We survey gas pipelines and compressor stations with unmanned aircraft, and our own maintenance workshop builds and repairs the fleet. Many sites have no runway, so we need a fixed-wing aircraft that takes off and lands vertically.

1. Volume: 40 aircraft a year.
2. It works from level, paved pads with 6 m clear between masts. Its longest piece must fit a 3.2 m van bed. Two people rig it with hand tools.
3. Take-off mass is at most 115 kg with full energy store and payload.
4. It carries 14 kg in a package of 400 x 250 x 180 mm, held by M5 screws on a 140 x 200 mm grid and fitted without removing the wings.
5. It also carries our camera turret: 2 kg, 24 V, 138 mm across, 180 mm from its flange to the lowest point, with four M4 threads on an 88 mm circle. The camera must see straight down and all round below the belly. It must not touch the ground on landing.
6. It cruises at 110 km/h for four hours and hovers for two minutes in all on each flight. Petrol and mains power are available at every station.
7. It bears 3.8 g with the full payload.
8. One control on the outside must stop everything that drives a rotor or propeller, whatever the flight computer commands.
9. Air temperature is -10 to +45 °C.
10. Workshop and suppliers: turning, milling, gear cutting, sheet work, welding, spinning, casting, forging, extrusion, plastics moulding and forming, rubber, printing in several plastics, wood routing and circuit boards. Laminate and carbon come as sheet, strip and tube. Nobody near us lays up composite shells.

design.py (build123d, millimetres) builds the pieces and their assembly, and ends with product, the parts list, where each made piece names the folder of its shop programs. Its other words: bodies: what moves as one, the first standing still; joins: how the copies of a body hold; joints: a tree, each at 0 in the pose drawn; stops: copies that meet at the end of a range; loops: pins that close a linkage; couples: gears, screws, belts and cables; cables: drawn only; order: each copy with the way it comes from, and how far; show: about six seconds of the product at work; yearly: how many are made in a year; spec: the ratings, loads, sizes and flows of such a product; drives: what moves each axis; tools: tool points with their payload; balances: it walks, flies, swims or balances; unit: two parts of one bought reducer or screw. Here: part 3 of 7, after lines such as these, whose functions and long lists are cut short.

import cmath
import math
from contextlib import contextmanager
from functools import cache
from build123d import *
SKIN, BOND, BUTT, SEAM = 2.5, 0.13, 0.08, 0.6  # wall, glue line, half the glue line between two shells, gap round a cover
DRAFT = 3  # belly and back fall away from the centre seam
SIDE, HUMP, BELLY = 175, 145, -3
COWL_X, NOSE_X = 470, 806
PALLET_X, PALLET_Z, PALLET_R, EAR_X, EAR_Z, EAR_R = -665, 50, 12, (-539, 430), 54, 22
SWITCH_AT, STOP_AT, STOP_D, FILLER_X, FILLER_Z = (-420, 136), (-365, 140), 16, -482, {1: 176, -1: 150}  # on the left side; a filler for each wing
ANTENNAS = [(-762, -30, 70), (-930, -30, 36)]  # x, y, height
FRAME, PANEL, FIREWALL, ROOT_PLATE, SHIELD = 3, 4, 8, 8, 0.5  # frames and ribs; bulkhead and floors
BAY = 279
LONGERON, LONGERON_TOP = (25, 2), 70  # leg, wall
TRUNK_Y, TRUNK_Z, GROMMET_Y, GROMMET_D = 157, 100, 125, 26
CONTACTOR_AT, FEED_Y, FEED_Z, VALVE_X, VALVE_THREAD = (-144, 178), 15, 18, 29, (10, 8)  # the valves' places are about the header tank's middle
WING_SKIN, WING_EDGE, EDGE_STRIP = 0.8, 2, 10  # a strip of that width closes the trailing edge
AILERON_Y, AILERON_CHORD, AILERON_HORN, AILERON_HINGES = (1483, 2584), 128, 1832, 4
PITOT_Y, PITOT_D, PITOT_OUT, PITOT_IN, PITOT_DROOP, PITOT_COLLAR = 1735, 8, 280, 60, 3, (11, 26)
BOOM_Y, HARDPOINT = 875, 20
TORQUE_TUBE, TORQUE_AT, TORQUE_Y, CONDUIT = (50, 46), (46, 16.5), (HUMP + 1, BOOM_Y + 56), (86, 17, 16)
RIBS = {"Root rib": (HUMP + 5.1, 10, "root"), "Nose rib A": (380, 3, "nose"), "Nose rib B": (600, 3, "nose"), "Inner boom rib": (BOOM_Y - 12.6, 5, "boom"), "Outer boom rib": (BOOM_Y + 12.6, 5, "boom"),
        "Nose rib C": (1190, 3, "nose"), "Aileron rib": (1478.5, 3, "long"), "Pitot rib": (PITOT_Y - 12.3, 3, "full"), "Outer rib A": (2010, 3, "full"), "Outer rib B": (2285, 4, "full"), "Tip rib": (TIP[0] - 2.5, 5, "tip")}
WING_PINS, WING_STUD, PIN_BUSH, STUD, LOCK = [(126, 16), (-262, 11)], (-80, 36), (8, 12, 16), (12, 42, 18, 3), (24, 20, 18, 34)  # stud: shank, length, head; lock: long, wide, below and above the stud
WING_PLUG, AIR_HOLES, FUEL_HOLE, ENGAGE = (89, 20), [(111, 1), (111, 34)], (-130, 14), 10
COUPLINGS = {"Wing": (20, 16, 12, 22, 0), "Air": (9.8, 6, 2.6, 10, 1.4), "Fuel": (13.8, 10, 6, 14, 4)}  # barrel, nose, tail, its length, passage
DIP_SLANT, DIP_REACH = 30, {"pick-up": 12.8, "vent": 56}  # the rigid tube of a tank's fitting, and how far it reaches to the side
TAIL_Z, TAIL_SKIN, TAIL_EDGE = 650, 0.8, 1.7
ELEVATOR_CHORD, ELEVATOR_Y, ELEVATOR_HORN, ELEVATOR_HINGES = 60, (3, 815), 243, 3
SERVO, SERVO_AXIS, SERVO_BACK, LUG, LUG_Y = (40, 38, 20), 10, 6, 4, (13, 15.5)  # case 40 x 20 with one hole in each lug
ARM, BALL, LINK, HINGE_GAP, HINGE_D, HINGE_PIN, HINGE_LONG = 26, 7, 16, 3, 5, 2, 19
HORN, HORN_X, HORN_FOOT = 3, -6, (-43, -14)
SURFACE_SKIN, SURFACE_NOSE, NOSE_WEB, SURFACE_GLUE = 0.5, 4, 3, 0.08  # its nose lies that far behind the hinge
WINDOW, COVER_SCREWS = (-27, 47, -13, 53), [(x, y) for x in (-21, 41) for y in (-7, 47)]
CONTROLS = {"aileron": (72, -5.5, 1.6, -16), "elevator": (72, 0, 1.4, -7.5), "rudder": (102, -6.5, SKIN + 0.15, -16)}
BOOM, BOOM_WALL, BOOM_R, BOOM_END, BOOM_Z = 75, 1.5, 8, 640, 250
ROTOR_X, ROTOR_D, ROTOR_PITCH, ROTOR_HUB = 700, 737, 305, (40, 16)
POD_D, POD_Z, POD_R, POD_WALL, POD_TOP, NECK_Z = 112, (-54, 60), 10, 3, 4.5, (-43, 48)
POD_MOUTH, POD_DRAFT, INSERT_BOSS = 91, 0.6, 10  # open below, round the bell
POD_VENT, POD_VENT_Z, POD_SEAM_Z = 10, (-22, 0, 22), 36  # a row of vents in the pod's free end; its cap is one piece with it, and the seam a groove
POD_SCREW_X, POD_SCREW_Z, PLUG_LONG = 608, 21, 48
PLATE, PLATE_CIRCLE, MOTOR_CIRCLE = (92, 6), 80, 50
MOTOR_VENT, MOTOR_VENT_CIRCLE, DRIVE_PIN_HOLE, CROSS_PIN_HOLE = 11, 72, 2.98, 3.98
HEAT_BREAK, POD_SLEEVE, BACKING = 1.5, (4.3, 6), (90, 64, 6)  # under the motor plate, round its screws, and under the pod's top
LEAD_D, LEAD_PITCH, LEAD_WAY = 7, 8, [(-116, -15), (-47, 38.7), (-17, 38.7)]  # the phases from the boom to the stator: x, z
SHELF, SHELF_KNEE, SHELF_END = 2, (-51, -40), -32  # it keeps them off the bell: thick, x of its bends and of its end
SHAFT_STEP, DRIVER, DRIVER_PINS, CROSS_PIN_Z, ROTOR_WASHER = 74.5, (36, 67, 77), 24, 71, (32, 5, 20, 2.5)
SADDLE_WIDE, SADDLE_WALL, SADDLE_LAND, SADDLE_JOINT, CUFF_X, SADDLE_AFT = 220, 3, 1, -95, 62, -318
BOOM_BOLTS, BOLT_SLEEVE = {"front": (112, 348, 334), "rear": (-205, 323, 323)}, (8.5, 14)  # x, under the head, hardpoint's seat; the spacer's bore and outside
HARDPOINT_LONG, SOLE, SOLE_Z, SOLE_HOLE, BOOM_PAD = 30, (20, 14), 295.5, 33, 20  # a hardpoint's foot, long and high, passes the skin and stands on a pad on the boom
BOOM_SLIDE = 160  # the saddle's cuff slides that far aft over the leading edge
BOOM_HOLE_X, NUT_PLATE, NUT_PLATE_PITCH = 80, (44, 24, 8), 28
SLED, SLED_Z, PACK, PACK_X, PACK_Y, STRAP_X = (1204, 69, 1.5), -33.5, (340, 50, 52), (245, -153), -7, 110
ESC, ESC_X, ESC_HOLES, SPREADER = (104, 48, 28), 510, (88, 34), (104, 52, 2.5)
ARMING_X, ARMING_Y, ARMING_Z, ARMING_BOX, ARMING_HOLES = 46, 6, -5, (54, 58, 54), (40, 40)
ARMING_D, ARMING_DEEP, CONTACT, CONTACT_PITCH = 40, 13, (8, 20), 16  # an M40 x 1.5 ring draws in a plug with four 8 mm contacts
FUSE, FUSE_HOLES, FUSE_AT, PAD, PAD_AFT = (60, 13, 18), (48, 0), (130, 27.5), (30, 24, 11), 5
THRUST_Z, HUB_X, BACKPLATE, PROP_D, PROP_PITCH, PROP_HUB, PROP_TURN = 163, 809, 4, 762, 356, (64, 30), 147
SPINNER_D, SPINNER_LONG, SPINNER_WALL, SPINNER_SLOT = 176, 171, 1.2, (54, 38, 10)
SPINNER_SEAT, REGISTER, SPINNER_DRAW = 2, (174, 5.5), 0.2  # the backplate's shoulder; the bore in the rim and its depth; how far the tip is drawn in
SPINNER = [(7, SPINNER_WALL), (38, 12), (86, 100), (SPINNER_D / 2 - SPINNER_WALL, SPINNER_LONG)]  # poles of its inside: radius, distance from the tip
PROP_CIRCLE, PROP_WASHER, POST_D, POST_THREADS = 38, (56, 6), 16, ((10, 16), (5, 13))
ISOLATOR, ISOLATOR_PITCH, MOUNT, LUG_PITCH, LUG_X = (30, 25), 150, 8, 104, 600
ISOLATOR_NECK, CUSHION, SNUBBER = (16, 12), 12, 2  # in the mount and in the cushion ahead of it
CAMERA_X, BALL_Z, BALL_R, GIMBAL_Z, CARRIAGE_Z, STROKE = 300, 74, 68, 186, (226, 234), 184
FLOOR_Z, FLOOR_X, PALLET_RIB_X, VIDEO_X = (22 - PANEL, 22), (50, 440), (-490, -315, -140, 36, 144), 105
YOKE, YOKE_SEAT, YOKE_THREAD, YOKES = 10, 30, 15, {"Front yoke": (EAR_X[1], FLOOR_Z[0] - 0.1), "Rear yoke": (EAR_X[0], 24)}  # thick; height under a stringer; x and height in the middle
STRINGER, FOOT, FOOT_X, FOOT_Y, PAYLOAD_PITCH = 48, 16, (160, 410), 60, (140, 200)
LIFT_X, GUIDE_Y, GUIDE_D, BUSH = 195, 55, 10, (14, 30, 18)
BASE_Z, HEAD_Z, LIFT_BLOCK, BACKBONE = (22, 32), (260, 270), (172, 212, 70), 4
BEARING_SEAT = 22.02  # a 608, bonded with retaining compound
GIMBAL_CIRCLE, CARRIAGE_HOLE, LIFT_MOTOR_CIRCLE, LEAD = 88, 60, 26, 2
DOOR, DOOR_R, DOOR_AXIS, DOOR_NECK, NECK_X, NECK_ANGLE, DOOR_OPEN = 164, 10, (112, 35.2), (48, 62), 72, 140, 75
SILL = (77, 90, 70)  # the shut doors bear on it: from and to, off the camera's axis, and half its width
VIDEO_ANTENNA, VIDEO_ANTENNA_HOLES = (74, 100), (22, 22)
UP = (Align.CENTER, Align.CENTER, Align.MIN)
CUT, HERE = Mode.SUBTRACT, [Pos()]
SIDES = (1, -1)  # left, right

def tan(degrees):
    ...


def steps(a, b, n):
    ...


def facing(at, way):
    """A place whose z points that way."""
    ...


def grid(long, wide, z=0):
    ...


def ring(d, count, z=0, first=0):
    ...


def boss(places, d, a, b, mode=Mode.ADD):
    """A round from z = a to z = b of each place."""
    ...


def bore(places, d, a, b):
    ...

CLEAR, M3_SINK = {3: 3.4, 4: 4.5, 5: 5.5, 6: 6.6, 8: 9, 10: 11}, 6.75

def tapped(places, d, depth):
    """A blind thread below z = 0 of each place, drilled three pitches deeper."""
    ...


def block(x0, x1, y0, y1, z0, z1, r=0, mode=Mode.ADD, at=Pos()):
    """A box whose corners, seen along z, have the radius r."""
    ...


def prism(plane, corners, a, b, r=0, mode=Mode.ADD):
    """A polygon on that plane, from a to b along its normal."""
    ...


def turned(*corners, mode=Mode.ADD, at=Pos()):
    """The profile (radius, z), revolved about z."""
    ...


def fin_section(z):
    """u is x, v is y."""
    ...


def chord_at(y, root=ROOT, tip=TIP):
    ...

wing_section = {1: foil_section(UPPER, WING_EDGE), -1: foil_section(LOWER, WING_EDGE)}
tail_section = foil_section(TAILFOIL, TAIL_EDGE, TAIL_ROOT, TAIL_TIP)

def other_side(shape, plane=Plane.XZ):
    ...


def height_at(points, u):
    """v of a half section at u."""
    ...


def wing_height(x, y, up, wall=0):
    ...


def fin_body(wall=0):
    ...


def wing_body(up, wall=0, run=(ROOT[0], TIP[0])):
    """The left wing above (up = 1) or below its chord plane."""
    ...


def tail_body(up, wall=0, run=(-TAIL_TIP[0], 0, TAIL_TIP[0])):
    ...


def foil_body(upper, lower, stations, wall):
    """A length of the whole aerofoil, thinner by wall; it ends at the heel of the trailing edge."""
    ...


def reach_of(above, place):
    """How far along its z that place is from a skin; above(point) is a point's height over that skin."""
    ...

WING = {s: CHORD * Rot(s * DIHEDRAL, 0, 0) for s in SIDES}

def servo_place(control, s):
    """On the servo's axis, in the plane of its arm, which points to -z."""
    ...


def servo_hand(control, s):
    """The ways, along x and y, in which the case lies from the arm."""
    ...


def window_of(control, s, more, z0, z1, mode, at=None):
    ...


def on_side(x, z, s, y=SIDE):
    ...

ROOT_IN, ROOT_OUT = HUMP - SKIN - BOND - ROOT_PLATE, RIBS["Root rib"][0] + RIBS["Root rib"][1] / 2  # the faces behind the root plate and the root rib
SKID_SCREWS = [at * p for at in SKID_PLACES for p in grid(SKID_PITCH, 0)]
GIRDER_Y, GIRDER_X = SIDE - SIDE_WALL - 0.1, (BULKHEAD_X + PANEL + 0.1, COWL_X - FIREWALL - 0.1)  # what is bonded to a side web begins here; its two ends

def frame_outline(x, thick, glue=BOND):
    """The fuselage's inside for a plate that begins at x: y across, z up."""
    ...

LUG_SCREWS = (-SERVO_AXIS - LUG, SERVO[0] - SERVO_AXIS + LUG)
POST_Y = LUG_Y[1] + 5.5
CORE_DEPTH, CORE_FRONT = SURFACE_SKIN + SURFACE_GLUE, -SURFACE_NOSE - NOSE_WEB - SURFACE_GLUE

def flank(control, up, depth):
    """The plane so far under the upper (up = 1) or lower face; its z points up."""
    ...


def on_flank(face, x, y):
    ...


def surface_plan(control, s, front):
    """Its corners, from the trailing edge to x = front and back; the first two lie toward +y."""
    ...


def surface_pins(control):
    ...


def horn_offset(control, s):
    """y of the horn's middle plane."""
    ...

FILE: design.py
def core_corners(control, end, s):
    """The core beside the horn, toward +y (end = 1) or -y."""
    (a, b, c, d), y = surface_plan(control, s, CORE_FRONT), horn_offset(control, s) + end * (HORN / 2 + SURFACE_GLUE)
    aft = (a[0] + (d[0] - a[0]) * (y - a[1]) / (d[1] - a[1]), y)
    return [a, b, (CORE_FRONT, y), aft] if end > 0 else [aft, (CORE_FRONT, y), c, d]


def core_sockets(control, end, s):
    return [facing((CORE_FRONT, y, 0), (1, 0, 0)) for y in surface_pins(control) if end * (y - horn_offset(control, s)) > 0]


SOCKET_DEEP = HINGE_LONG + 1 + CORE_FRONT


@cache
def make_surface_core(control, end, s=1):
    with BuildPart() as core:
        prism(Plane.XY, core_corners(control, end, s), -40, 40)
        split(bisect_by=flank(control, 1, CORE_DEPTH), keep=Keep.BOTTOM)
        split(bisect_by=flank(control, -1, CORE_DEPTH))
        bore(core_sockets(control, end, s), HINGE_D + 0.1, 1, -SOCKET_DEEP)
    return core.part


@cache
def make_surface_skin(control, up):
    """About the middle of its thickness. Turned over, it fits the right side."""
    face, y = flank(control, up, SURFACE_SKIN / 2), horn_offset(control, 1)
    flat = lambda corners: [tuple(face.to_local_coords(on_flank(face, *corner)))[:2] for corner in corners]
    with BuildPart() as skin:
        prism(Plane.XY, flat(surface_plan(control, 1, -SURFACE_NOSE)), -SURFACE_SKIN / 2, SURFACE_SKIN / 2)
        if up < 0:  # the horn passes
            x, half = HORN_FOOT[0] - 0.4, HORN / 2 + 0.15
            prism(Plane.XY, flat([(x, y - half), (0, y - half), (0, y + half), (x, y + half)]), -1, 1, mode=CUT)
    return skin.part


NOSE_PLACE = Plane.YZ.offset(-SURFACE_NOSE - NOSE_WEB).location


@cache
def make_nose_web(control):
    """x along the hinge, y up."""
    x, (_, (_, y1), (_, y0), _) = -SURFACE_NOSE - NOSE_WEB, surface_plan(control, 0, -SURFACE_NOSE - NOSE_WEB / 2)
    corner = lambda y, up: (y, on_flank(flank(control, up, SURFACE_SKIN + 0.03), x, y).Z)
    with BuildPart() as web:
        prism(Plane.XY, [corner(y0 + 0.3, -1), corner(y1 - 0.3, -1), corner(y1 - 0.3, 1), corner(y0 + 0.3, 1)], 0, NOSE_WEB)
        bore([Pos(y, 0) for y in surface_pins(control)], HINGE_D + 0.1, 0, NOSE_WEB)
    return web.part


@cache
def make_horn(control):
    """x forward of the hinge, y up."""
    (_, above, _, face), (x0, x1), y = CONTROLS[control], HORN_FOOT, horn_offset(control, 1)
    inside, aft, eye = lambda x, up: (x, on_flank(flank(control, up, CORE_DEPTH), x, y).Z), core_corners(control, 1, 1)[3][0] + 0.5, above - ARM
    arm = [(x0, face + 1), (HORN_X - 3, eye - 4), (HORN_X + 2, eye + 4), (x1, face - 2)]
    with BuildPart() as horn:
        prism(Plane.XY, [inside(aft, -1), inside(x0, -1), *arm, inside(x1, -1), inside(CORE_FRONT, -1), inside(CORE_FRONT, 1), inside(aft, 1)], 0, HORN)
        boss([Pos(HORN_X, eye)], 10, 0, HORN)
        bore([Pos(HORN_X, eye)], 3.1, 0, HORN)
    return horn.part


# ================================================================ servos and linkages
@cache
def skin_round(control, s, wall=0):
    """The skin that a servo lies under, as the servo sees it; with a wall, the room inside it."""
    if control == "rudder":
        body = fin_body(wall)
    elif control == "elevator":
        body = tail_body(-1, wall, (ELEVATOR_HORN - 100, ELEVATOR_HORN + 100))
    else:
        body = wing_body(-1, wall, (AILERON_HORN - 100, AILERON_HORN + 100))
    return (body if s > 0 else other_side(body)).moved(servo_place(control, s).inverse())


def skin_under(control, s, x, y):
    """z of that skin."""
    above = {"aileron": lambda p: p.Z - wing_height(p.X, p.Y, -1), "elevator": lambda p: p.Z + height_at(tail_section(p.Y), p.X), "rudder": lambda p: p.Y + height_at(fin_section(p.Z), p.X)}
    return reach_of(above[control], servo_place(control, s) * Pos(x, y, 0))


SKINS = {"aileron": WING_SKIN, "elevator": TAIL_SKIN, "rudder": SKIN}


@cache
def cover_seats(control, s):
    """Where the four screws bear on a servo's cover; z points out."""
    sx, sy = servo_hand(control, s)
    return [facing((sx * x, sy * y, skin_under(control, s, sx * x, sy * y) - 0.5), (0, 0, -1)) for x, y in COVER_SCREWS]


def lug_seats(sx, sy):
    return [facing((sx * x, sy * LUG_Y[0], 0), (0, -sy, 0)) for x in LUG_SCREWS]


def servo_posts(sx, sy, foot):
    """The two posts that a servo's lugs are screwed to, from z = foot(x) up."""
    for x in LUG_SCREWS:
        block(sx * (x - 3.7), sx * (x + 3.7), sy * LUG_Y[1], sy * (LUG_Y[1] + 11), foot(x), 6)
    bore(lug_seats(sx, sy), 2.4, 0, -12)


@cache
def make_servo_cover(control, s):
    (sx, sy), wall = servo_hand(control, s), CONTROLS[control][2]
    with BuildPart() as cover:
        window_of(control, s, -SEAM / 2, -40, -2, Mode.ADD, Pos())
        add(skin_round(control, s), mode=Mode.INTERSECT)
        add(skin_round(control, s, wall), mode=CUT)
        servo_posts(sx, sy, lambda x: skin_under(control, s, sx * x, sy * POST_Y) + wall / 2)
        for x, k in zip(LUG_SCREWS, (-1, 1)):
            block(sx * (x + k * 3.6), sx * (x + k * 7.5), sy * 0.5, sy * 39.5, skin_under(control, s, sx * (x + k * 5.5), sy * POST_Y) + wall / 2, -2)  # rib
        boss(cover_seats(control, s), 7, 0, -1.2)
        bore(cover_seats(control, s), 3.2, 1, -6)
        block(-17, 17, -3, 3, -40, -2, 2.9, CUT)
    return cover.part


def cover_rebate(control, s):
    with BuildPart(mode=Mode.PRIVATE) as rebate:
        window_of(control, s, SEAM / 2, -40, -2, Mode.ADD, Pos())
        add(skin_round(control, s, CONTROLS[control][2]), mode=CUT)
    return rebate.part


@cache
def make_servo_frame(control, s):
    sx, sy = servo_hand(control, s)
    with BuildPart() as frame:
        window_of(control, s, 6, -40, -1, Mode.ADD, Pos())
        add(skin_round(control, s, SKINS[control] + 0.15), mode=Mode.INTERSECT)
        if control != "rudder":  # the cover is thicker than the skin
            add(cover_rebate(control, s), mode=CUT)
        block(sx * -22, sx * 42, sy * -1, sy * 41, -40, 0, 2, CUT)
        block(sx * -16, sx * 36, sy * -9, sy * 49, -40, 0, 2, CUT)
        bore(cover_seats(control, s), 2.4, 0, -30)
    return frame.part


@cache
def make_servo_bracket(rise, sx):
    with BuildPart() as bracket:
        block(sx * (LUG_SCREWS[0] - 6), sx * (LUG_SCREWS[1] + 6), 9, 44, -rise, -rise + 3, 3)
        servo_posts(sx, 1, lambda x: -rise)
        bore([Pos(sx * x, POST_Y, -rise) for x in LUG_SCREWS], 2.4, 0, min(rise - 2.7, 12))
    return bracket.part


# ================================================================ booms
POD_SCREWS = [on_side(k * POD_SCREW_X, z, s, BOOM / 2) for k in SIDES for s in SIDES for z in (-POD_SCREW_Z, POD_SCREW_Z)]
NUT_PLATES = [Pos(x, 0, BOOM / 2 - BOOM_WALL) for x, *_ in BOOM_BOLTS.values()]
NUT_PLATE_SCREWS = [at * p for at in NUT_PLATES for p in grid(NUT_PLATE_PITCH, 0, BOOM_WALL)]
ARMING, ARMING_SEAT = on_side(ARMING_X, ARMING_Z, 1, BOOM / 2), Pos(ARMING_X, ARMING_Y, SLED_Z + SLED[2])
ESCS = [Pos(k * ESC_X, 0, SLED_Z + SLED[2]) * Rot(0, 0, 90 - 90 * k) for k in SIDES]
# Two screws hold a controller on the sled; the other two draw controller, sled and spreader down on the boom. Their 450 J/K take 50 W for three minutes of hover with 20 K
SLED_SCREWS, COOLING_SCREWS = ([Pos(k * ESC_HOLES[0] / 2, k * hand * ESC_HOLES[1] / 2) for k in SIDES] for hand in SIDES)
FLOOR_OF_BOOM = [at * p * Pos(0, 0, -SLED[2] - SPREADER[2] - BOOM_WALL) * Rot(180, 0, 0) for at in ESCS for p in COOLING_SCREWS]


def boom_holes():
    """Place, diameter."""
    top = [(at * Pos(0, 0, BOOM_WALL), CLEAR[8]) for at in NUT_PLATES] + [(Pos(BOOM_HOLE_X, 0, BOOM / 2), 16)]
    return [(at, CLEAR[4]) for at in POD_SCREWS + NUT_PLATE_SCREWS] + [(at, CLEAR[3]) for at in FLOOR_OF_BOOM] + top + [(ARMING, ARMING_D + 1)]


@cache
def make_boom():
    along = Plane.YZ.location
    with BuildPart() as boom:
        block(-BOOM / 2, BOOM / 2, -BOOM / 2, BOOM / 2, -BOOM_END, BOOM_END, BOOM_R, at=along)
        inner = BOOM / 2 - BOOM_WALL
        block(-inner, inner, -inner, inner, -BOOM_END, BOOM_END, BOOM_R - BOOM_WALL, CUT, along)
        for at, d in boom_holes():
            bore([at], d, 1, -BOOM_WALL - 0.5)
    return boom.part


@cache
def make_nut_plate():
    long, wide, thick = NUT_PLATE
    with BuildPart() as plate:
        block(-long / 2, long / 2, -wide / 2, wide / 2, -thick, 0)
        bore(HERE, 8, 0, -thick)
        bore(grid(NUT_PLATE_PITCH, 0), 4, 0, -thick)
    return plate.part


@cache
def saddle_body():
    """The left saddle, about the middle of its boom."""
    home = Pos(0, BOOM_Y, BOOM_Z).inverse() * WING[1]
    run = (BOOM_Y - SADDLE_WIDE / 2 - 10, BOOM_Y + SADDLE_WIDE / 2 + 10)
    nose, top = chord_at(BOOM_Y)[0], BOOM / 2
    with BuildPart() as saddle:
        add(foil_body(wing_section[1], wing_section[-1], run, -SADDLE_WALL).moved(home))
        prism(Plane.XY, [(SADDLE_AFT, -top), (nose - 40, -SADDLE_WIDE / 2), (nose + 30, -SADDLE_WIDE / 2), (nose + 30, SADDLE_WIDE / 2), (nose - 40, SADDLE_WIDE / 2), (SADDLE_AFT, top)], 0, 150, mode=Mode.INTERSECT)
        block(SADDLE_AFT - 10, CUFF_X, -150, 150, 0, 100, mode=CUT, at=home * Pos(0, BOOM_Y, 0))
        with BuildSketch(*[Plane.XY.offset(top + 0.1 + land) for land in (0, SADDLE_LAND)]):
            with Locations(((SADDLE_AFT + nose + 22) / 2, 0)):
                RectangleRounded(nose + 22 - SADDLE_AFT, BOOM - 2 * BOOM_R + 4, 22)
        with BuildSketch(Plane.XY.offset(top + 13)):
            with Locations(((SADDLE_AFT + nose - 12) / 2, 0)):
                RectangleRounded(nose - 12 - SADDLE_AFT, BOOM + 6, 22)
        loft(ruled=True)
        add(foil_body(wing_section[1], wing_section[-1], (run[0] - 5, run[1] + 5), -0.15).moved(home * Pos(0.6, 0, 0)), mode=CUT)
        for x, *_ in BOOM_BOLTS.values():  # a pad, and the groove along which the hardpoint's foot comes to it
            bore([Pos(x, 0, top)], BOOM_PAD + 0.4, 0, 16)
            block(x - BOOM_SLIDE - 15, x + 15, -HARDPOINT / 2 - 1, HARDPOINT / 2 + 1, SOLE_Z - BOOM_Z - 0.5, top + 18, mode=CUT)
        bore([Pos(BOOM_BOLTS["front"][0], 0, top)], 15, 30, 80)
        boss([Pos(BOOM_HOLE_X, 0, top)], 15.5, -3, 1)  # it lines the boom's cable hole
        bore([Pos(BOOM_HOLE_X, 0, top)], 12, -3, 20)
        block(BOOM_HOLE_X - BOOM_SLIDE - 6, BOOM_HOLE_X + 4, -5.5, 5.5, top + 0.05, top + 14, 5, CUT)  # the signal leads and their plug lie in this trough while the boom slides home
        bore(NUT_PLATE_SCREWS, 9, 0, 3.5)
    return saddle.part


@cache
def make_saddle(end, s):
    """In two lengths"""
    with BuildPart() as saddle:
        add(saddle_body() if s > 0 else other_side(saddle_body()))
        block(SADDLE_JOINT + 0.05 * end, SADDLE_JOINT + 400 * end, -150, 150, 0, 150, mode=Mode.INTERSECT)
    return saddle.part


# Each M8 bolt, at 15 N m, clamps hardpoint, pad, boom and nut plate with 10 kN; skin and saddle carry none of it
BOLT_RINGS = {"Bolt spacer": (BOLT_SLEEVE[1], BOOM_BOLTS["front"][1] - BOOM_BOLTS["front"][2]), "Boom pad": (BOOM_PAD, SOLE_Z - BOOM_Z - BOOM / 2)}  # across, long


@cache
def make_bolt_ring(name):
    (d, long), hole = BOLT_RINGS[name], BOLT_SLEEVE[0] / 2
    with BuildPart() as spacer:
        turned((hole, 0), (d / 2, 0), (d / 2, long - 0.3), (d / 2 - 0.3, long), (hole, long))
    return spacer.part


NECK, PLUG = BOOM_END - ROTOR_X, BOOM / 2 - BOOM_WALL - 0.1  # the face that meets the boom; half the plug's width
POD_INSERTS = [on_side(POD_SCREW_X - ROTOR_X, z, s, PLUG) for s in SIDES for z in (-POD_SCREW_Z, POD_SCREW_Z)]
PLATE_SCREWS, MOTOR_VENTS = ring(PLATE_CIRCLE, 6, first=30), ring(MOTOR_VENT_CIRCLE, 6)
LEAD_RAMP = math.degrees(math.atan2(LEAD_WAY[1][1] - LEAD_WAY[0][1], LEAD_WAY[1][0] - LEAD_WAY[0][0]))
LEAD_BED = LEAD_D / 2 + 0.25  # under the leads' axis
TOP_HOLES = [(HERE, 61), (MOTOR_VENTS, MOTOR_VENT + 3), (PLATE_SCREWS, POD_SLEEVE[1] + 0.2)]  # for the stator, the air and the sleeves


def drafted(corners, deep, r=0, draft=POD_DRAFT):
    """A side view (x, z) drawn out from the parting plane toward +y; r rounds its far edges along x."""
    with BuildPart() as lump:
        with BuildSketch(Plane.XZ.reverse()):
            Polygon(*[(x, -z) for x, z in corners], align=None)
        extrude(amount=deep, taper=draft)
        if r:
            fillet(lump.faces().sort_by(Axis.Y)[-1].edges().filter_by(Axis.X), r)
    return lump.part


def side_view(x0, x1, z0, z1):
    return [(x0, z1), (x1, z1), (x1, z0), (x0, z0)]


@cache
def pod_outside():
    """The left half of can, neck and plug, solid."""
    with BuildPart() as outside:
        boss(HERE, POD_D, *POD_Z)
        fillet(outside.edges().filter_by(GeomType.CIRCLE), POD_R)
        turned((POD_D / 2 - SEAM, POD_SEAM_Z), (POD_D / 2 + SEAM, POD_SEAM_Z - 2 * SEAM), (POD_D / 2 + SEAM, POD_SEAM_Z + 2 * SEAM), mode=CUT)
        split(bisect_by=Plane.XZ, keep=Keep.BOTTOM)
        add(drafted(side_view(NECK, 0, *NECK_Z), BOOM / 2, BOOM_R))
        add(drafted(side_view(NECK - PLUG_LONG, 0, -PLUG, PLUG), PLUG, BOOM_R - BOOM_WALL))
        chamfer(outside.faces().sort_by(Axis.X)[0].edges().sort_by(Axis.Y)[1:], 1)
    return outside.part


@cache
def make_pod_half(s):
    """About the motor's axis, with the boom toward -x."""
    if s < 0:
        return other_side(make_pod_half(1))
    (z0, z1), w, floor = POD_Z, POD_WALL, LEAD_WAY[1][1] - LEAD_BED
    on_ramp = lambda x, rise: (x, LEAD_WAY[1][1] + (x - LEAD_WAY[1][0]) * tan(LEAD_RAMP) + rise / math.cos(math.radians(LEAD_RAMP)))
    with BuildPart() as hollow:
        boss(HERE, POD_D - 2 * w, z0 + w, z1 - POD_TOP)
        for rim, r in zip(hollow.edges().filter_by(GeomType.CIRCLE).sort_by(Axis.Z), (POD_R - w, (POD_D - POD_MOUTH) / 2 - w)):
            fillet(rim, r)
        add(drafted(side_view(NECK + w, 0, NECK_Z[0] + w, NECK_Z[1] - w), BOOM / 2 - w, BOOM_R - w))
        # A wall shuts the boom off; the leads pass a slot in it, which grips them, and cross the bell's rim on a shelf
        bed = [on_ramp(NECK, -LEAD_BED), on_ramp(SHELF_KNEE[0], -LEAD_BED), (SHELF_KNEE[1], floor), (SHELF_END, floor)]
        add(drafted(bed + [(x, z - SHELF) for x, z in bed[::-1]], POD_D / 2, draft=-POD_DRAFT), mode=CUT)
        add(drafted([on_ramp(NECK - w, LEAD_BED), on_ramp(NECK + w + 1, LEAD_BED), on_ramp(NECK + w + 1, -LEAD_BED), on_ramp(NECK - w, -LEAD_BED)], LEAD_PITCH + LEAD_BED))
        add(drafted(side_view(NECK - PLUG_LONG - 1, NECK, w - PLUG, PLUG - w), PLUG - w, BOOM_R - BOOM_WALL - w))
        add(drafted(side_view(NECK - PLUG_LONG - 1, SLED[0] / 2 - ROTOR_X + 0.4, SLED_Z - 0.3, 0), 20.3))
        add(drafted(side_view(-POD_MOUTH / 2 - 1, SHELF_END + 1, floor + 1, z1 - POD_TOP + 0.4), POD_MOUTH / 2) & Cylinder(POD_MOUTH / 2 + 1, 2 * z1, mode=Mode.PRIVATE))
        for at in POD_INSERTS[:2]:
            turned((0, 0), (INSERT_BOSS / 2 + 0.2, 0), (INSERT_BOSS / 2, -9), (0, -9), mode=CUT, at=at)
    with BuildPart() as half:
        add(pod_outside())
        add(hollow.part, mode=CUT)
        bore(HERE, POD_MOUTH, z0, z0 + w)
        bore([facing((POD_D / 2, 0, z), (1, 0, 0)) for z in POD_VENT_Z], POD_VENT, 1, -2 * w)
        bore(POD_INSERTS[:2], 5, 0, -9)
        bore(HERE, PLATE[0] + 1, z1 - HEAT_BREAK, z1)
        for places, d in TOP_HOLES:
            bore(places, d, z1 - POD_TOP, z1)
    return half.part


@cache
def make_heat_break():
    """It keeps the warm motor plate off the pod's nylon"""
    with BuildPart() as pad:
        boss(HERE, PLATE[0], 0, HEAT_BREAK)
        for places, d in TOP_HOLES:
            bore(places, d, 0, HEAT_BREAK)
    return pad.part


@cache
def make_backing_ring():
    """The motor plate's screws draw it against steel sleeves; the thrust presses it under the pod's top with 0.2 MPa"""
    d, inner, thick = BACKING
    with BuildPart() as backing:
        boss(HERE, d, 0, thick)
        bore(HERE, inner, 0, thick)
        bore(MOTOR_VENTS, MOTOR_VENT, 0, thick)
        bore(PLATE_SCREWS, 4, 0, thick)
    return backing.part


@cache
def make_motor_plate():
    d, thick = PLATE
    with BuildPart() as plate:
        turned((9, 0), (d / 2, 0), (d / 2, thick - 2), (d / 2 - 2, thick), (9, thick))
        bore(PLATE_SCREWS, CLEAR[4], 0, thick)
        bore(MOTOR_VENTS, MOTOR_VENT, 0, thick)
        bore(ring(MOTOR_CIRCLE, 4, first=45), CLEAR[5], 0, thick)
    return plate.part


CROSS_PIN = facing((0, 0, CROSS_PIN_Z), (0, 1, 0))


@cache
def make_rotor_driver():
    """A cross pin takes the shaft's torque, two pins pass it to the rotor; the dome nut, at 12 N m, only clamps."""
    d, z0, z1 = DRIVER
    with BuildPart() as driver:
        turned((6.02, z0), (d / 2 - 0.5, z0), (d / 2, z0 + 0.5), (d / 2, z1 - 0.5), (d / 2 - 0.5, z1), (5.1, z1), (5.1, SHAFT_STEP), (6.02, SHAFT_STEP))
        bore(grid(DRIVER_PINS, 0), DRIVE_PIN_HOLE, z0, z1)
        bore([CROSS_PIN], CROSS_PIN_HOLE, -d, d)
    return driver.part


@cache
def make_rotor_washer():
    d, thick, top, rim = ROTOR_WASHER
    with BuildPart() as washer:
        turned((5.1, 0), (d / 2, 0), (d / 2, rim), (top / 2, thick), (5.1, thick))
    return washer.part


STRAPS = [x + k * STRAP_X for x in PACK_X for k in SIDES]
FUSES = [Pos(ARMING_X + k * FUSE_AT[0], FUSE_AT[1], SLED_Z + SLED[2]) for k in SIDES]


@cache
def make_sled():
    """It carries packs, fuses, arming socket and controllers, and its tongues lie in the two pods."""
    long, wide, thick = SLED
    with BuildPart() as sled:
        block(-long / 2, long / 2, -20, 20, 0, thick, 4)
        block(12 - long / 2, long / 2 - 12, -wide / 2, wide / 2, 0, thick, 4)
        for x in STRAPS:
            block(x - 11, x + 11, PACK_Y + PACK[1] / 2 - 1, PACK_Y + PACK[1] / 2 + 2.5, 0, thick, 1.5, CUT)
            block(x - 11, x + 11, -wide, PACK_Y - PACK[1] / 2 + 0.5, 0, thick, 1.5, CUT)
        for x in (*PACK_X, -375):
            block(x - 70, x + 70, PACK_Y - 14, PACK_Y + 24, 0, thick, 12, CUT)
        bore([Pos(0, 0, -SLED_Z - thick) * at * p for units, holes in ((ESCS, ESC_HOLES), (FUSES, FUSE_HOLES), ([ARMING_SEAT], ARMING_HOLES)) for at in units for p in grid(*holes)], CLEAR[3], 0, thick)
    return sled.part


@cache
def make_spreader():
    """It fills the gap between the sled and the boom's floor under a controller, with thermal paste."""
    long, wide, thick = SPREADER
    with BuildPart() as spreader:
        block(-long / 2, long / 2, -wide / 2, wide / 2, 0, thick, 4)
        bore(SLED_SCREWS, 7, 0, thick)
        bore(COOLING_SCREWS, CLEAR[3], 0, thick)
    return spreader.part


# ================================================================ engine mount, propeller hub and spinner
@cache
def make_engine_mount():
    half = ISOLATOR_PITCH / 2
    with BuildPart() as mount:
        with BuildSketch() as plan:
            Circle(56)
            for turn in (45, -45):
                SlotCenterToCenter(2 * math.hypot(half, half), 32, rotation=turn)
            fillet([v for v in plan.vertices() if abs(math.hypot(v.X, v.Y) - 56) < 0.01 and abs(v.X * v.Y) > 1], 12)
            Circle(36, mode=CUT)
        extrude(amount=MOUNT)
        bore(grid(ISOLATOR_PITCH, ISOLATOR_PITCH), ISOLATOR_NECK[0] + 0.2, 0, MOUNT)
        bore(grid(LUG_PITCH, LUG_PITCH), CLEAR[6], 0, MOUNT)
    return mount.part


MOUNT_X = COWL_X + SHIELD + SNUBBER + ISOLATOR[1]
STANDOFF = LUG_X - MOUNT_X - MOUNT


@cache
def make_standoff():
    with BuildPart() as post:
        boss(HERE, POST_D, 0, STANDOFF)
        chamfer(post.edges().filter_by(GeomType.CIRCLE), 0.5)
        bore(HERE, CLEAR[6], 0, STANDOFF)
    return post.part


@cache
def spinner_line():
    """The inside of the spinner, from the flat at its tip to its rim."""
    return Edge.make_bezier(*[(r, 0, z) for r, z in SPINNER])

@cache
def make_spinner():
    """z runs from the tip to the rim."""
    line = spinner_line()
    inner = [line @ t for t in steps(0, 1, 16)]
    outer = [p + (line % t).cross(Vector(0, -SPINNER_WALL, 0)) for p, t in zip(inner, steps(0, 1, 16))]
    outer[0], outer[-1] = Vector(outer[0].X, 0, 0), Vector(outer[-1].X, 0, SPINNER_LONG)
    arcs = lambda p: [Edge.make_three_point_arc(*p[k:k + 3]) for k in range(0, 16, 2)]
    hole = [Vector(CLEAR[5] / 2, 0, z) for z in (0, SPINNER_WALL)]
    lines = [Edge.make_line(a, b) for a, b in ((outer[0], hole[0]), hole, (hole[1], inner[0]), (inner[-1], outer[-1]))]
    wide, deep, r = SPINNER_SLOT
    with BuildPart() as spinner:
        revolve(Face(Wire(arcs(inner) + arcs(outer) + lines)), Axis.Z)
        bore(HERE, REGISTER[0], SPINNER_LONG - REGISTER[1], SPINNER_LONG)
        block(-wide / 2, wide / 2, SPINNER_LONG - deep, SPINNER_LONG + 20, -100, 100, r, CUT, Plane.YZ.location)
    return spinner.part


PROP_BOLTS, SPIGOT = ring(PROP_CIRCLE, 6), REGISTER[0] / 2 - 0.04


@cache
def make_backplate():
    """The spigot centres the spinner's rim, and the screw at the tip draws it against the shoulder."""
    rim, lip = SPINNER_D / 2, SPIGOT
    with BuildPart() as plate:
        turned((5.02, 0), (rim, 0), (rim, SPINNER_SEAT), (lip, SPINNER_SEAT), (lip, BACKPLATE + 2.5), (lip - 0.5, BACKPLATE + 3), (lip - 3, BACKPLATE + 3), (lip - 5, BACKPLATE), (5.02, BACKPLATE))
        bore(PROP_BOLTS, CLEAR[5], 0, BACKPLATE)
    return plate.part


@cache
def make_prop_washer():
    d, thick = PROP_WASHER
    with BuildPart() as washer:
        turned((5.1, 0), (d / 2, 0), (d / 2, thick - 1), (d / 2 - 1, thick), (5.1, thick))
        bore(PROP_BOLTS, CLEAR[5], 0, thick)
    return washer.part


POST_FOOT = BACKPLATE + PROP_HUB[1] + PROP_WASHER[1]
POST_LONG = SPINNER_SEAT + SPINNER_LONG - SPINNER_WALL - SPINNER_DRAW - POST_FOOT
TOMMY = facing((0, POST_D / 2, 40), (0, 1, 0))


@cache
def make_spinner_post():
    """It is tightened by a tommy bar, with thread lock"""
    with BuildPart() as post:
        turned((0, 0), (POST_D / 2 - 0.5, 0), (POST_D / 2, 0.5), (POST_D / 2, POST_LONG - 3), (POST_D / 2 - 2, POST_LONG), (0, POST_LONG))
        for end, thread in zip((Rot(180, 0, 0), Pos(0, 0, POST_LONG)), POST_THREADS):
            tapped([end], *thread)
        bore([TOMMY], 5, 1, -POST_D - 1)
    return post.part


# ================================================================ pallet's frame, camera lift and door
FLOOR_SCREWS = [Pos(sum(LIFT_BLOCK[:2]) / 2, 0) * at for at in grid(26, 72)]
FEET = [Pos(x, s * FOOT_Y, FLOOR_Z[0]) * Rot(0, 0, 90 - 90 * s) for x in FOOT_X for s in SIDES]
PAYLOAD_X, STRINGER_Y = (PALLET_RIB_X[0], PALLET_RIB_X[3] + FRAME), BAY / 2 + 0.1
PAYLOAD_NUTS = [Pos(sum(PAYLOAD_X) / 2 + (k - 1.5) * PAYLOAD_PITCH[0], s * PAYLOAD_PITCH[1] / 2) for k in range(4) for s in SIDES]
DOOR_PLACE = Plane((CAMERA_X, *DOOR_AXIS), x_dir=(0, -1, 0), z_dir=(0, 0, 1)).location  # y along the hinge, forward
LEAVES = {s: Pos(CAMERA_X, 0, 0) * Rot(0, 0, 90 - 90 * s) * Pos(-CAMERA_X, 0, 0) for s in SIDES}  # the right leaf is the left one, turned round
DOOR_SERVO = DOOR_PLACE * Pos(0, NECK_X + 5, 0)
DOOR_RISE = DOOR_AXIS[1] - FLOOR_Z[1]
PIVOT = DOOR_PLACE * Pos(0, -NECK_X - 3.5, 0)
PIVOT_SCREWS = [Pos(x, -9, -DOOR_RISE) for x in (0, -16)]
DOOR_FEET = [DOOR_SERVO * Pos(x, POST_Y, -DOOR_RISE) for x in LUG_SCREWS] + [PIVOT * at for at in PIVOT_SCREWS]
VIDEO_HOLES = (40, 90)


def under_longerons(x, thick, play):
    """A frame of the pallet that begins at x; its two horns reach into the longerons' corners."""
    y, top = GIRDER_Y - LONGERON[1] - play, LONGERON_TOP - LONGERON[1] - 0.05
    side = [(SIDE, -10), (SIDE, LONGERON_TOP - LONGERON[0] - 1), (y, LONGERON_TOP - LONGERON[0] - 1), (y, top - 3), (y - 3, top)]
    extrude(frame_outline(x, thick), thick, dir=(0, 0, 1))
    prism(Plane.XY, side + [(-a, b) for a, b in side[::-1]], 0, thick, mode=Mode.INTERSECT)


@cache
def make_pallet_rib():
    with BuildPart() as rib:
        under_longerons(0, FRAME, 0.5)
        block(-STRINGER_Y - FRAME - 0.1, STRINGER_Y + FRAME + 0.1, FLOOR_Z[0] - 0.1, LONGERON_TOP, 0, FRAME, mode=CUT)
    return rib.part


YOKE_THREADS = [facing((s * (GIRDER_Y - LONGERON[1] - 0.1), EAR_Z, YOKE / 2), (s, 0, 0)) for s in SIDES]


@cache
def make_yoke(name):
    """x across, y up."""
    x, middle = YOKES[name]
    with BuildPart() as yoke:
        under_longerons(x - YOKE / 2, YOKE, 0.1)
        block(-STRINGER_Y - FRAME - 0.1, STRINGER_Y + FRAME + 0.1, YOKE_SEAT, LONGERON_TOP, 0, YOKE, mode=CUT)
        block(-STRINGER_Y, STRINGER_Y, middle, LONGERON_TOP, 0, YOKE, 0.4, CUT)
        tapped(YOKE_THREADS, 5, YOKE_THREAD)
    return yoke.part


@cache
def make_stringer():
    """x forward, y up."""
    (x0, x1), z0, z1 = (EAR_X[0] - YOKE / 2, EAR_X[1] + YOKE / 2), FLOOR_Z[0], FLOOR_Z[0] + STRINGER
    with BuildPart() as stringer:
        block(x0, x1, z0, z1, 0, FRAME)
        for x in EAR_X:
            block(x - YOKE / 2 - 0.1, x + YOKE / 2 + 0.1, z0, YOKE_SEAT + 0.05, 0, FRAME, mode=CUT)
    return stringer.part


@cache
def make_payload_floor():
    with BuildPart() as floor:
        block(*PAYLOAD_X, -BAY / 2, BAY / 2, 0, PANEL, 6)
        for a, b in zip(PALLET_RIB_X[:3], PALLET_RIB_X[1:]):
            block(a + 28, b - 22, -65, 65, 0, PANEL, 25, CUT)
        bore(PAYLOAD_NUTS, 6.5, 0, PANEL)
        bore([Pos(at.position.X, at.position.Y) for at in SKID_SCREWS], 18, 0, PANEL)  # a socket reaches the skids' nuts
    return floor.part


@cache
def make_floor_foot():
    """It hangs below z = 0, on the slope of the belly."""
    sole = lambda y: (y, BELLY + (FOOT_Y + y) * tan(DRAFT) + SKIN + BOND - FLOOR_Z[0])
    with BuildPart() as foot:
        prism(Plane.YZ, [sole(-FOOT / 2), sole(FOOT / 2), (FOOT / 2, 0), (-FOOT / 2, 0)], -FOOT / 2, FOOT / 2)
        bore(HERE, 5, 0, -11)
    return foot.part


@cache
def make_camera_floor():
    edge = DOOR / 2 + 1
    screws = [leaf * at for leaf in LEAVES.values() for at in DOOR_FEET]
    with BuildPart() as floor:
        block(*FLOOR_X, 0.5 - BAY / 2, BAY / 2 - 0.5, 0, PANEL, 12)
        block(CAMERA_X - edge, CAMERA_X + edge, 4 - DOOR_AXIS[0], DOOR_AXIS[0] - 4, 0, PANEL, 4, CUT)
        bore([Pos(*VIDEO_ANTENNA) * at for at in grid(*VIDEO_ANTENNA_HOLES)], CLEAR[3], 0, PANEL)
        bore([Pos(at.position.X, at.position.Y) for at in screws], 3.2, 0, PANEL)
        bore(FLOOR_SCREWS + [Pos(VIDEO_X, 0) * at for at in grid(*VIDEO_HOLES)] + [Pos(at.position.X, at.position.Y) for at in FEET], CLEAR[4], 0, PANEL)
    return floor.part


@cache
def make_door():
    """One of two leaves, about its hinge: x to the right, y forward. Two goosenecks swing it out of the opening, and it ends above the lowered camera's lens."""
    y0, z0 = DOOR_AXIS
    half, (r0, r1) = DOOR / 2 - SEAM, DOOR_NECK
    skin = lambda y, lift: (y0 - y, BELLY + abs(y) * tan(DRAFT) + lift - z0)
    with BuildPart() as door:
        prism(Plane.XZ, [skin(y, 0) for y in (SEAM / 2, 90)] + [skin(y, SKIN) for y in (90, SEAM / 2)], -half, half)
        block(y0 - half + 3, y0 + half, -half, half, -50, 0, DOOR_R - SEAM, Mode.INTERSECT)
        for k in SIDES:
            with BuildSketch(Plane.XZ.offset(k * NECK_X)):
                Circle(r1)
                Circle(r0, mode=CUT)
                Polygon((0, 0), (20, skin(y0 - 20, 1)[1]), (80, skin(y0 - 80, 1)[1]), (80, 80 * tan(180 - NECK_ANGLE)), align=None, mode=Mode.INTERSECT)
                with Locations(Rot(0, 0, 180 - NECK_ANGLE) * Pos((r1 - 8) / 2, 0)):
                    SlotCenterToCenter(r1 - 8, r1 - r0)
                Polygon(skin(66, 1), skin(6, 1), skin(6, 3), skin(60, 12), align=None)  # rib
            extrude(amount=3, both=True)
        bore([facing((0, -NECK_X, 0), (0, 1, 0))], 4.3, -4, 4)
        bore([facing((0, NECK_X, 0), (0, 1, 0)), DOOR_ARM * facing((0, NECK_X, -ARM), (0, 1, 0))], 3.2, -4, 4)
    return door.part


DOOR_ARM = Rot(0, NECK_ANGLE - 270, 0)


@cache
def make_door_sill():
    """About the camera's axis. Bonded to the camera floor, it takes the ground's push on the shut doors off their servos."""
    x0, x1, wide = SILL
    sole = lambda y: (y, BELLY + abs(y) * tan(DRAFT) + SKIN + BOND)
    with BuildPart() as sill:
        prism(Plane.YZ, [sole(-wide), sole(0), sole(wide), (wide, FLOOR_Z[1]), (-wide, FLOOR_Z[1])], x0, x1)
        block(DOOR / 2 + 1 - BOND, x1, -wide, wide, FLOOR_Z[0] - BOND, FLOOR_Z[1], mode=CUT)
    return sill.part


@cache
def make_door_pivot():
    with BuildPart() as lug:
        block(-22, 4, -15, -3, -DOOR_RISE, -DOOR_RISE + 12, 2)
        prism(Plane.XZ, [(-12, -DOOR_RISE), (4, -DOOR_RISE), (6, -4), (6, 6), (-6, 6)], 0, 5.5)
        bore([facing((0, 0, 0), (0, 1, 0))], 4.1, 0, -16)
        bore(PIVOT_SCREWS, 2.4, 0, 10.8)
    return lug.part


GUIDES = [Pos(LIFT_X, s * GUIDE_Y) for s in SIDES]
BACKBONE_Y, LIMIT_Z = 20, (CARRIAGE_Z[0] + 4, CARRIAGE_Z[0] + 4 - STROKE)


def backbone_screws(z):
    return [facing((LIFT_BLOCK[0], s * BACKBONE_Y, sum(z) / 2), (-1, 0, 0)) for s in SIDES]


@cache
def make_lift_base():
    x0, x1, wide = LIFT_BLOCK
    z0, z1 = BASE_Z
    with BuildPart() as base:
        block(x0, x1, -wide, wide, z0, z1, 8)
        bore(GUIDES, GUIDE_D + 0.05, z1, z0 + 2)
        bore([Pos(LIFT_X, 0)], BEARING_SEAT, z1, z1 - 7)
        bore([Pos(LIFT_X, 0)], 18, z1, z0)
        bore(FLOOR_SCREWS, 4, z0, z1)
        tapped(backbone_screws(BASE_Z), 4, 9)
    return base.part


@cache
def make_lift_head():
    x0, x1, wide = LIFT_BLOCK
    z0, z1 = HEAD_Z
    with BuildPart() as head:
        block(x0, x1, -wide, wide, z0, z1, 8)
        bore(GUIDES, GUIDE_D + 0.05, z0, z1 - 2)
        bore([Pos(LIFT_X, 0)], 16.1, z0, z1)
        bore([Pos(LIFT_X, 0) * at for at in ring(LIFT_MOTOR_CIRCLE, 4, first=45)], CLEAR[3], z0, z1)
        tapped(backbone_screws(HEAD_Z), 4, 9)
    return head.part


@cache
def make_backbone():
    """x across, y up."""
    with BuildPart() as plate:
        block(-32, 32, BASE_Z[0] + 0.2, HEAD_Z[1], 0, BACKBONE, 3)
        block(-18, 18, 72, 204, 0, BACKBONE, 12, CUT)
        bore([Pos(s * BACKBONE_Y, sum(z) / 2) for s in SIDES for z in (BASE_Z, HEAD_Z)], CLEAR[4], 0, BACKBONE)
        bore([Pos(0, z) for z in LIMIT_Z], 8, 0, BACKBONE)
    return plate.part


NUT_SCREWS = [Pos(LIFT_X, 0) * at for at in ring(16, 2, first=90)]
GIMBAL_SCREWS = [Pos(CAMERA_X, 0) * at for at in ring(GIMBAL_CIRCLE, 4, first=45)]


@cache
def make_carriage():
    z0, z1 = CARRIAGE_Z
    with BuildPart() as carriage:
        prism(Plane.XY, [(LIFT_BLOCK[0] + 4, -GUIDE_Y - 16), (LIFT_X + 18, -GUIDE_Y - 16), (CAMERA_X + 44, -42), (CAMERA_X + 44, 42), (LIFT_X + 18, GUIDE_Y + 16), (LIFT_BLOCK[0] + 4, GUIDE_Y + 16)], z0, z1, 12)
        block(LIFT_X + 24, CAMERA_X - 48, -40, 40, z0, z1, 10, CUT)
        bore([Pos(CAMERA_X, 0)], CARRIAGE_HOLE, z0, z1)
        bore(GUIDES, BUSH[0], z0, z1)
        bore([Pos(LIFT_X, 0)], 10.3, z0, z1)
        bore(NUT_SCREWS, 3, z0, z1)
        bore(GIMBAL_SCREWS, CLEAR[4], z0, z1)
    return carriage.part


# ================================================================ bought: standard parts
# diameter: head's diameter and height, key
HEADS = {"ISO4762": {3: (5.5, 3, 2.5), 4: (7, 4, 3), 5: (8.5, 5, 4), 6: (10, 6, 5), 8: (13, 8, 6)}, "ISO7380": {3: (5.7, 1.65, 2), 4: (7.6, 2.2, 2.5), 5: (9.5, 2.75, 3)},
         "ISO10642": {3: (6.72, 1.86, 2), 4: (8.96, 2.48, 2.5)}, "TAPPING": {2.9: (5.5, 2.4, 2)}}
NUTS = {3: (5.5, 2.4, 4), 4: (7, 3.2, 5), 8: (13, 6.8, 9.2), 6: (10, 3, 3), 10: (16, 8, 20)}  # across flats, hexagon's height, whole height


def hexagon(flats, z0, z1, mode=Mode.ADD, at=Pos()):
    with BuildSketch(Plane(at * Pos(0, 0, z0))) as plan:
        RegularPolygon(flats / 2, 6, major_radius=False)
    extrude(plan.sketch, z1 - z0, mode=mode)


@cache
def make_standard(name):
    """A part of the catalogue, by its name there."""
    kind, size = name.split()
    d, long = (*(float(v) for v in size.lstrip("M").split("x")), 0)[:2]
    with BuildPart() as part:
        if kind in HEADS:
            head, high, key = HEADS[kind][d]
            point = [(0, -long), (d * 0.1, -long), (d / 2, d * 0.8 - long)] if kind == "TAPPING" else [(0, -long), (d * 0.39, -long), (d / 2, d * 0.11 - long)]
            if kind == "ISO10642":
                turned(*point, (d / 2, -high), (head / 2, 0), (0, 0))
                hexagon(key, -high * 0.7, 0, CUT)
            else:
                crown = [(head / 2, high * 0.9), (head * 0.45, high)] if kind == "ISO4762" else [(head / 2, high * 0.2), (head * 0.4, high * 0.65), (head * 0.25, high)]
                turned(*point, (d / 2, 0), (head / 2, 0), *crown, (0, high))
                hexagon(key, high * 0.45, high, CUT)
        elif kind in ("ISO10511", "ISO4035", "DIN1587"):
            flats, high, whole = NUTS[d]
            hexagon(flats, 0, high)
            if kind == "ISO10511":
                turned((0, high), (flats * 0.47, high), (flats * 0.4, whole), (0, whole))
            if kind == "DIN1587":
                boss(HERE, 15.2, high, whole - 7.6)
                with Locations((0, 0, whole - 7.6)):
                    Sphere(7.6)
            bore(HERE, d, 0, 12 if kind == "DIN1587" else whole)
        elif kind == "ISO7089":
            outer, thick = {4: (9, 0.8), 6: (12, 1.6), 8: (16, 1.6)}[d]
            hole = d + (0.4 if d > 4 else 0.3)
            turned((hole / 2, 0), (outer / 2, 0), (outer / 2, thick), (hole / 2, thick))
        elif kind == "ISO2338":
            turned((0, 0), (d * 0.4, 0), (d / 2, d * 0.1), (d / 2, long - d * 0.1), (d * 0.4, long), (0, long))
        elif kind == "INSERT":
            turned((d / 2, 0), (d / 2 + 0.5, 0), (d / 2 + 0.5, -long), (d / 2, -long))
        elif kind == "CLINCH":
            turned((1.5, -0.9), (2.1, -0.9), (2.1, 0), (3.15, 0), (3.15, 1.5), (1.5, 1.5))
        else:
            boss(HERE, d, 0, -long)
    return part.part


@cache
def make_ring(inner, outer, wide):
    with BuildPart() as race:
        turned((inner / 2, 0), (outer / 2, 0), (outer / 2, wide), (inner / 2, wide))
    return race.part


@cache
def make_press_nut(d, barrel, long):
    with BuildPart() as nut:
        turned((d / 2, 1.2), (8, 1.2), (8, 0), (barrel / 2, 0), (barrel / 2, -long), (d / 2, -long))
    return nut.part


@cache
def make_anchor_nut():
    with BuildPart() as nut:
        block(-15, 15, -6, 6, 0, 1, 3)
        boss(HERE, 7, 0, 5)
        bore(HERE, 4, 0, 5)
    return nut.part


@cache
def make_pillar(d, long, hexagonal):
    """A spacer or a rubber damper, tapped M3 at both ends."""
    with BuildPart() as pillar:
        hexagon(d, 0, long) if hexagonal else turned((0, 0), (d / 2, 0), (d / 2, 1), (d * 0.4, long / 2), (d / 2, long - 1), (d / 2, long), (0, long))
        bore([Pos(), Pos(0, 0, long) * Rot(180, 0, 0)], 3, 0, long / 2 - 0.4 * (not hexagonal))
    return pillar.part


@cache
def make_switch():
    with BuildPart() as switch:
        block(-6.5, 6.5, -4, 4, -13, -SKIN)
        block(-5, 5, -0.4, 0.4, -18, -13)
        boss(HERE, 6, -SKIN, 5)
        boss(HERE, 3, 5, 14.7)
    return switch.part


# ================================================================ bought: servos and fittings
@cache
def make_servo():
    """About the output's axis y, with the arm's plane at y = 0."""
    long, high, thick = SERVO
    along = Plane.XZ.location
    with BuildPart() as case:
        block(-SERVO_AXIS, long - SERVO_AXIS, -thick / 2, thick / 2, -SERVO_BACK, -SERVO_BACK - high, 2, at=along)
        block(LUG_SCREWS[0] - 3.5, LUG_SCREWS[1] + 3.5, -9, 9, -LUG_Y[0], -LUG_Y[1], 2, at=along)
        bore(lug_seats(1, 1), 3.2, 0, -3)
        boss([along], 13, -SERVO_BACK + 1.5, -SERVO_BACK)
        bore([along], 6.05, 0, -16)
    return case.part


@cache
def make_servo_arm():
    along = Plane.XZ.location
    with BuildPart() as arm:
        with BuildSketch(Plane.XZ):
            Circle(5.5)
            with Locations((0, -ARM / 2)):
                SlotCenterToCenter(ARM, 7.5, rotation=90)
        extrude(amount=2, both=True)
        boss([along], 9, 0, -4.4)
        boss([along], 6, 0, -15.9)
        bore([along], 3, 2, -8)
        bore([along * Pos(0, -ARM)], 3.1, -2, 2)
    return arm.part


@cache
def make_link_ball():
    with BuildPart() as ball:
        Sphere(BALL / 2)
        boss(HERE, 4.6, -BALL / 2, BALL / 2)
        bore(HERE, 3.05, -BALL, BALL)
    return ball.part


@cache
def make_link_eye():
    """About the ball, with its shank along +x."""
    along = Plane.YZ.location
    with BuildPart() as eye:
        boss(HERE, 10, -2, 2)
        block(0, 8, -2.5, 2.5, -2, 2)
        boss([along], 5.5, 6.5, LINK)
        Sphere(BALL / 2 + 0.03, mode=CUT)
        bore([along], 3, LINK - 9, LINK)
    return eye.part


@cache
def make_hinge_leaf(fixed):
    """A pin hinge about y: the fixed leaf lies toward +x, the other toward -x."""
    way, along, half = 1 if fixed else -1, Plane.XZ.location, HINGE_D / 2 - 0.05 if fixed else 1
    with BuildPart() as leaf:
        boss([facing((0, 0, 0), (way, 0, 0))], HINGE_D, HINGE_GAP - 0.4, HINGE_LONG)
        boss([along], HINGE_D - 0.1, -half, half)
        block(0, way * 2.9, -1.9, 1.9, -half, half, at=along)
        if fixed:
            block(-3, 2.55, -3, 3, -1.05, 1.05, mode=CUT, at=along)
            boss([along], HINGE_PIN, -1.5, 1.5)
        else:
            bore([along], HINGE_PIN + 0.05, -1, 1)
    return leaf.part


PITOT_NIPPLES, STATIC_Z = [Pos(0, k * 2.1, -PITOT_IN) for k in SIDES], PITOT_OUT - 8 * PITOT_D  # total and static pressure; the static holes


@cache
def make_pitot():
    with BuildPart() as probe:
        turned((0, PITOT_OUT), (2, PITOT_OUT), (PITOT_D / 2, PITOT_OUT - 8), (PITOT_D / 2, -PITOT_IN + 6), (0, -PITOT_IN + 6))
        boss(HERE, PITOT_COLLAR[0], 1, PITOT_COLLAR[1])
        boss(PITOT_NIPPLES, 2.8, 0, 6)
        bore(HERE, 3.2, PITOT_OUT - 12, PITOT_OUT - 24)
        bore(HERE, 2, PITOT_OUT, PITOT_OUT - 12)
        for at, end in zip(PITOT_NIPPLES, (PITOT_OUT - 20, STATIC_Z + 2)):
            bore([at], 1.6, 0, PITOT_IN + end)
        bore([PITOT_NIPPLES[1] * facing((0, 0, PITOT_IN + STATIC_Z), (1, 0, 0))], 1, -PITOT_D, PITOT_D)
    return probe.part


@cache
def make_antenna(high):
    with BuildPart() as antenna:
        hexagon(10, 0, 4)
        turned((0, -12), (3, -12), (3, 0), (4.5, 0), (4.5, 15), (3.6, 16), (3.6, 18), (4.8, 19), (4.8, min(high - 3, 42)), (3.5, min(high, 44)), (0, min(high, 44)))
    return antenna.part


@cache
def make_antenna_whip():
    with BuildPart() as whip:
        turned((0, 44), (3.5, 44), (5.5, 48), (4, ANTENNAS[0][2] - 2), (2.5, ANTENNAS[0][2]), (0, ANTENNAS[0][2]))
    return whip.part


@cache
def make_panel_plug(d, wall, back):
    """A keyed round connector: its flange lies on z = 0, its barrel passes the wall."""
    with BuildPart() as plug:
        turned((0, -wall), (d / 2 - 0.5, -wall), (d / 2, 0.5 - wall), (d / 2, 0), (d / 2 + 2.5, 0), (d / 2 + 2.5, 2), (d / 2 - 2, 2), (d / 2 - 3, back), (0, back))
    return plug.part


@cache
def make_root_coupling(kind, male):
    """The flange lies on z = 0 and the barrel passes the wall."""
    (d, nose, tail, long, passage), wall = COUPLINGS[kind], RIBS["Root rib"][1] if male else HUMP - ROOT_IN
    with BuildPart() as half:
        turned((0, -wall), (d / 2 - 0.5, -wall), (d / 2, 0.5 - wall), (d / 2, 0), (d / 2 + 2.5, 0), (d / 2 + 2.5, 2), (tail / 2, 2), (tail / 2, long - 4), (tail * 0.58, long - 4), (tail * 0.45, long), (0, long))
        if male:
            turned((0, -wall - ENGAGE), (nose / 2 - 1, -wall - ENGAGE), (nose / 2, 1 - wall - ENGAGE), (nose / 2, -wall), (0, -wall))
        else:
            bore(HERE, nose + 0.1, -wall, ENGAGE + 0.5 - wall)
        if passage:
            bore(HERE, passage, -wall - ENGAGE, long)
    return half.part


@cache
def make_pin_bush():
    (hole, d, flange), long = PIN_BUSH, HUMP - ROOT_IN
    with BuildPart() as bush:
        turned((hole / 2 + 0.05, 0.8 - long), (hole / 2 + 0.85, -long), (d / 2, -long), (d / 2, 0), (flange / 2, 0), (flange / 2, 2), (hole / 2 + 0.05, 2))
    return bush.part


DIP = Pos(0, 0, -4) * Rot(0, 180 - DIP_SLANT, 0)  # z along the tube


@cache
def make_tank_fitting(kind):
    """Its rigid tube passes the port aslant, toward +x; the welding jig clocks it by the flange's flat."""
    long = DIP_REACH[kind] / math.sin(math.radians(DIP_SLANT))
    with BuildPart() as fitting:
        turned((0, -4), (4.5, -4), (5, -3), (5, 0), (7.5, 0), (7.5, 3), (3, 3), (3, 8), (3.5, 8), (2.6, 12), (0, 12))
        boss([DIP], 5, -1.8, long)
        bore(HERE, 4, -3, 12)
        bore([DIP], 3.8, -2, long)
        block(-9, -6.5, -8, 8, 0, 3, mode=CUT)
    return fitting.part


FEED_PORTS = {s: Pos(s * FEED_Y, FEED_Z, 60) for s in SIDES}  # on the header tank
HEADER_OUTLET, FILL_BARB = facing((0, -55, VALVE_X), (0, -1, 0)), facing((0, -18, 22), (0, -1, 0))
FEED_LONG, SHUT_OFF_LONG = 40, 48


@cache
def make_header_tank():
    with BuildPart() as tank:
        add(make_unit(*UNITS["Header tank"]))
        bore([*FEED_PORTS.values(), HEADER_OUTLET], VALVE_THREAD[0], 0, -VALVE_THREAD[1] - 1)
    return tank.part


@cache
def make_fuel_valve(d, long, fill):
    """It screws into the header tank and ends in a barb. A check valve has a second barb, on the wing's side of its flap, for the filler."""
    with BuildPart() as valve:
        turned((0, -VALVE_THREAD[1]), (VALVE_THREAD[0] / 2, -VALVE_THREAD[1]), (VALVE_THREAD[0] / 2, 0), (d / 2, 0), (d / 2, long - 12), (3, long - 12), (3, long - 4), (3.5, long - 4), (2.6, long), (0, long))
        if fill:
            boss([FILL_BARB], 5, 0, -16)
            bore([FILL_BARB], 3, 0, -18)
        bore(HERE, 4, -VALVE_THREAD[1], long)
    return valve.part


@cache
def make_stop_button():
    with BuildPart() as button:
        turned((0, -30), (7.5, -30), (7.5, -12), (STOP_D / 2, -12), (STOP_D / 2, 0), (10.5, 0), (10.5, 3), (6, 3), (6, 7), (13, 7), (13, 11), (9, 14), (0, 15))
    return button.part


@cache
def make_panel_nut(d, flats):
    with BuildPart() as nut:
        hexagon(flats, 0, 3)
        bore(HERE, d, 0, 3)
    return nut.part


@cache
def make_vent_valve():
    """Its flange is bonded on the skin, and its stem passes the skin below z = 0."""
    with BuildPart() as valve:
        turned((1.5, -3), (2.9, -3), (2.9, 0), (13, 0), (13, 1.2), (6, 1.2), (6, 22), (0, 22), (0, 4), (1.5, 4))
    return valve.part


@cache
def make_grommet():
    with BuildPart() as grommet:
        turned((10.5, 2), (16, 2), (16, 0), (GROMMET_D / 2 - 0.05, 0), (GROMMET_D / 2 - 0.05, -11), (10.5, -11))
    return grommet.part


@cache
def make_rib_bush():
    """It keeps hose and leads off the edge of a boom rib's hole"""
    r, long = CONDUIT[2] / 2, RIBS["Inner boom rib"][1]
    with BuildPart() as bush:
        turned((r - 1, 0.6), (r - 0.4, 1.2), (r + 1.5, 1.2), (r + 1.5, 0), (r - 0.05, 0), (r - 0.05, -long), (r - 1, -long))
    return bush.part


@cache
def make_pad():
    with BuildPart() as pad:
        Box(*PAD, align=UP)
    return pad.part


@cache
def make_strap(wide, high, long=20):
    """A loop about x round what stands on z = 0."""
    y0, y1, z0, z1 = -wide / 2, wide / 2, 0, high
    with BuildPart() as strap:
        block(y0 - 1, y1 + 1, z0 - 1, z1 + 1, -long / 2, long / 2, 1.2, at=Plane.YZ.location)
        block(y0, y1, z0, z1, -long / 2, long / 2, 0.2, CUT, Plane.YZ.location)
    return strap.part
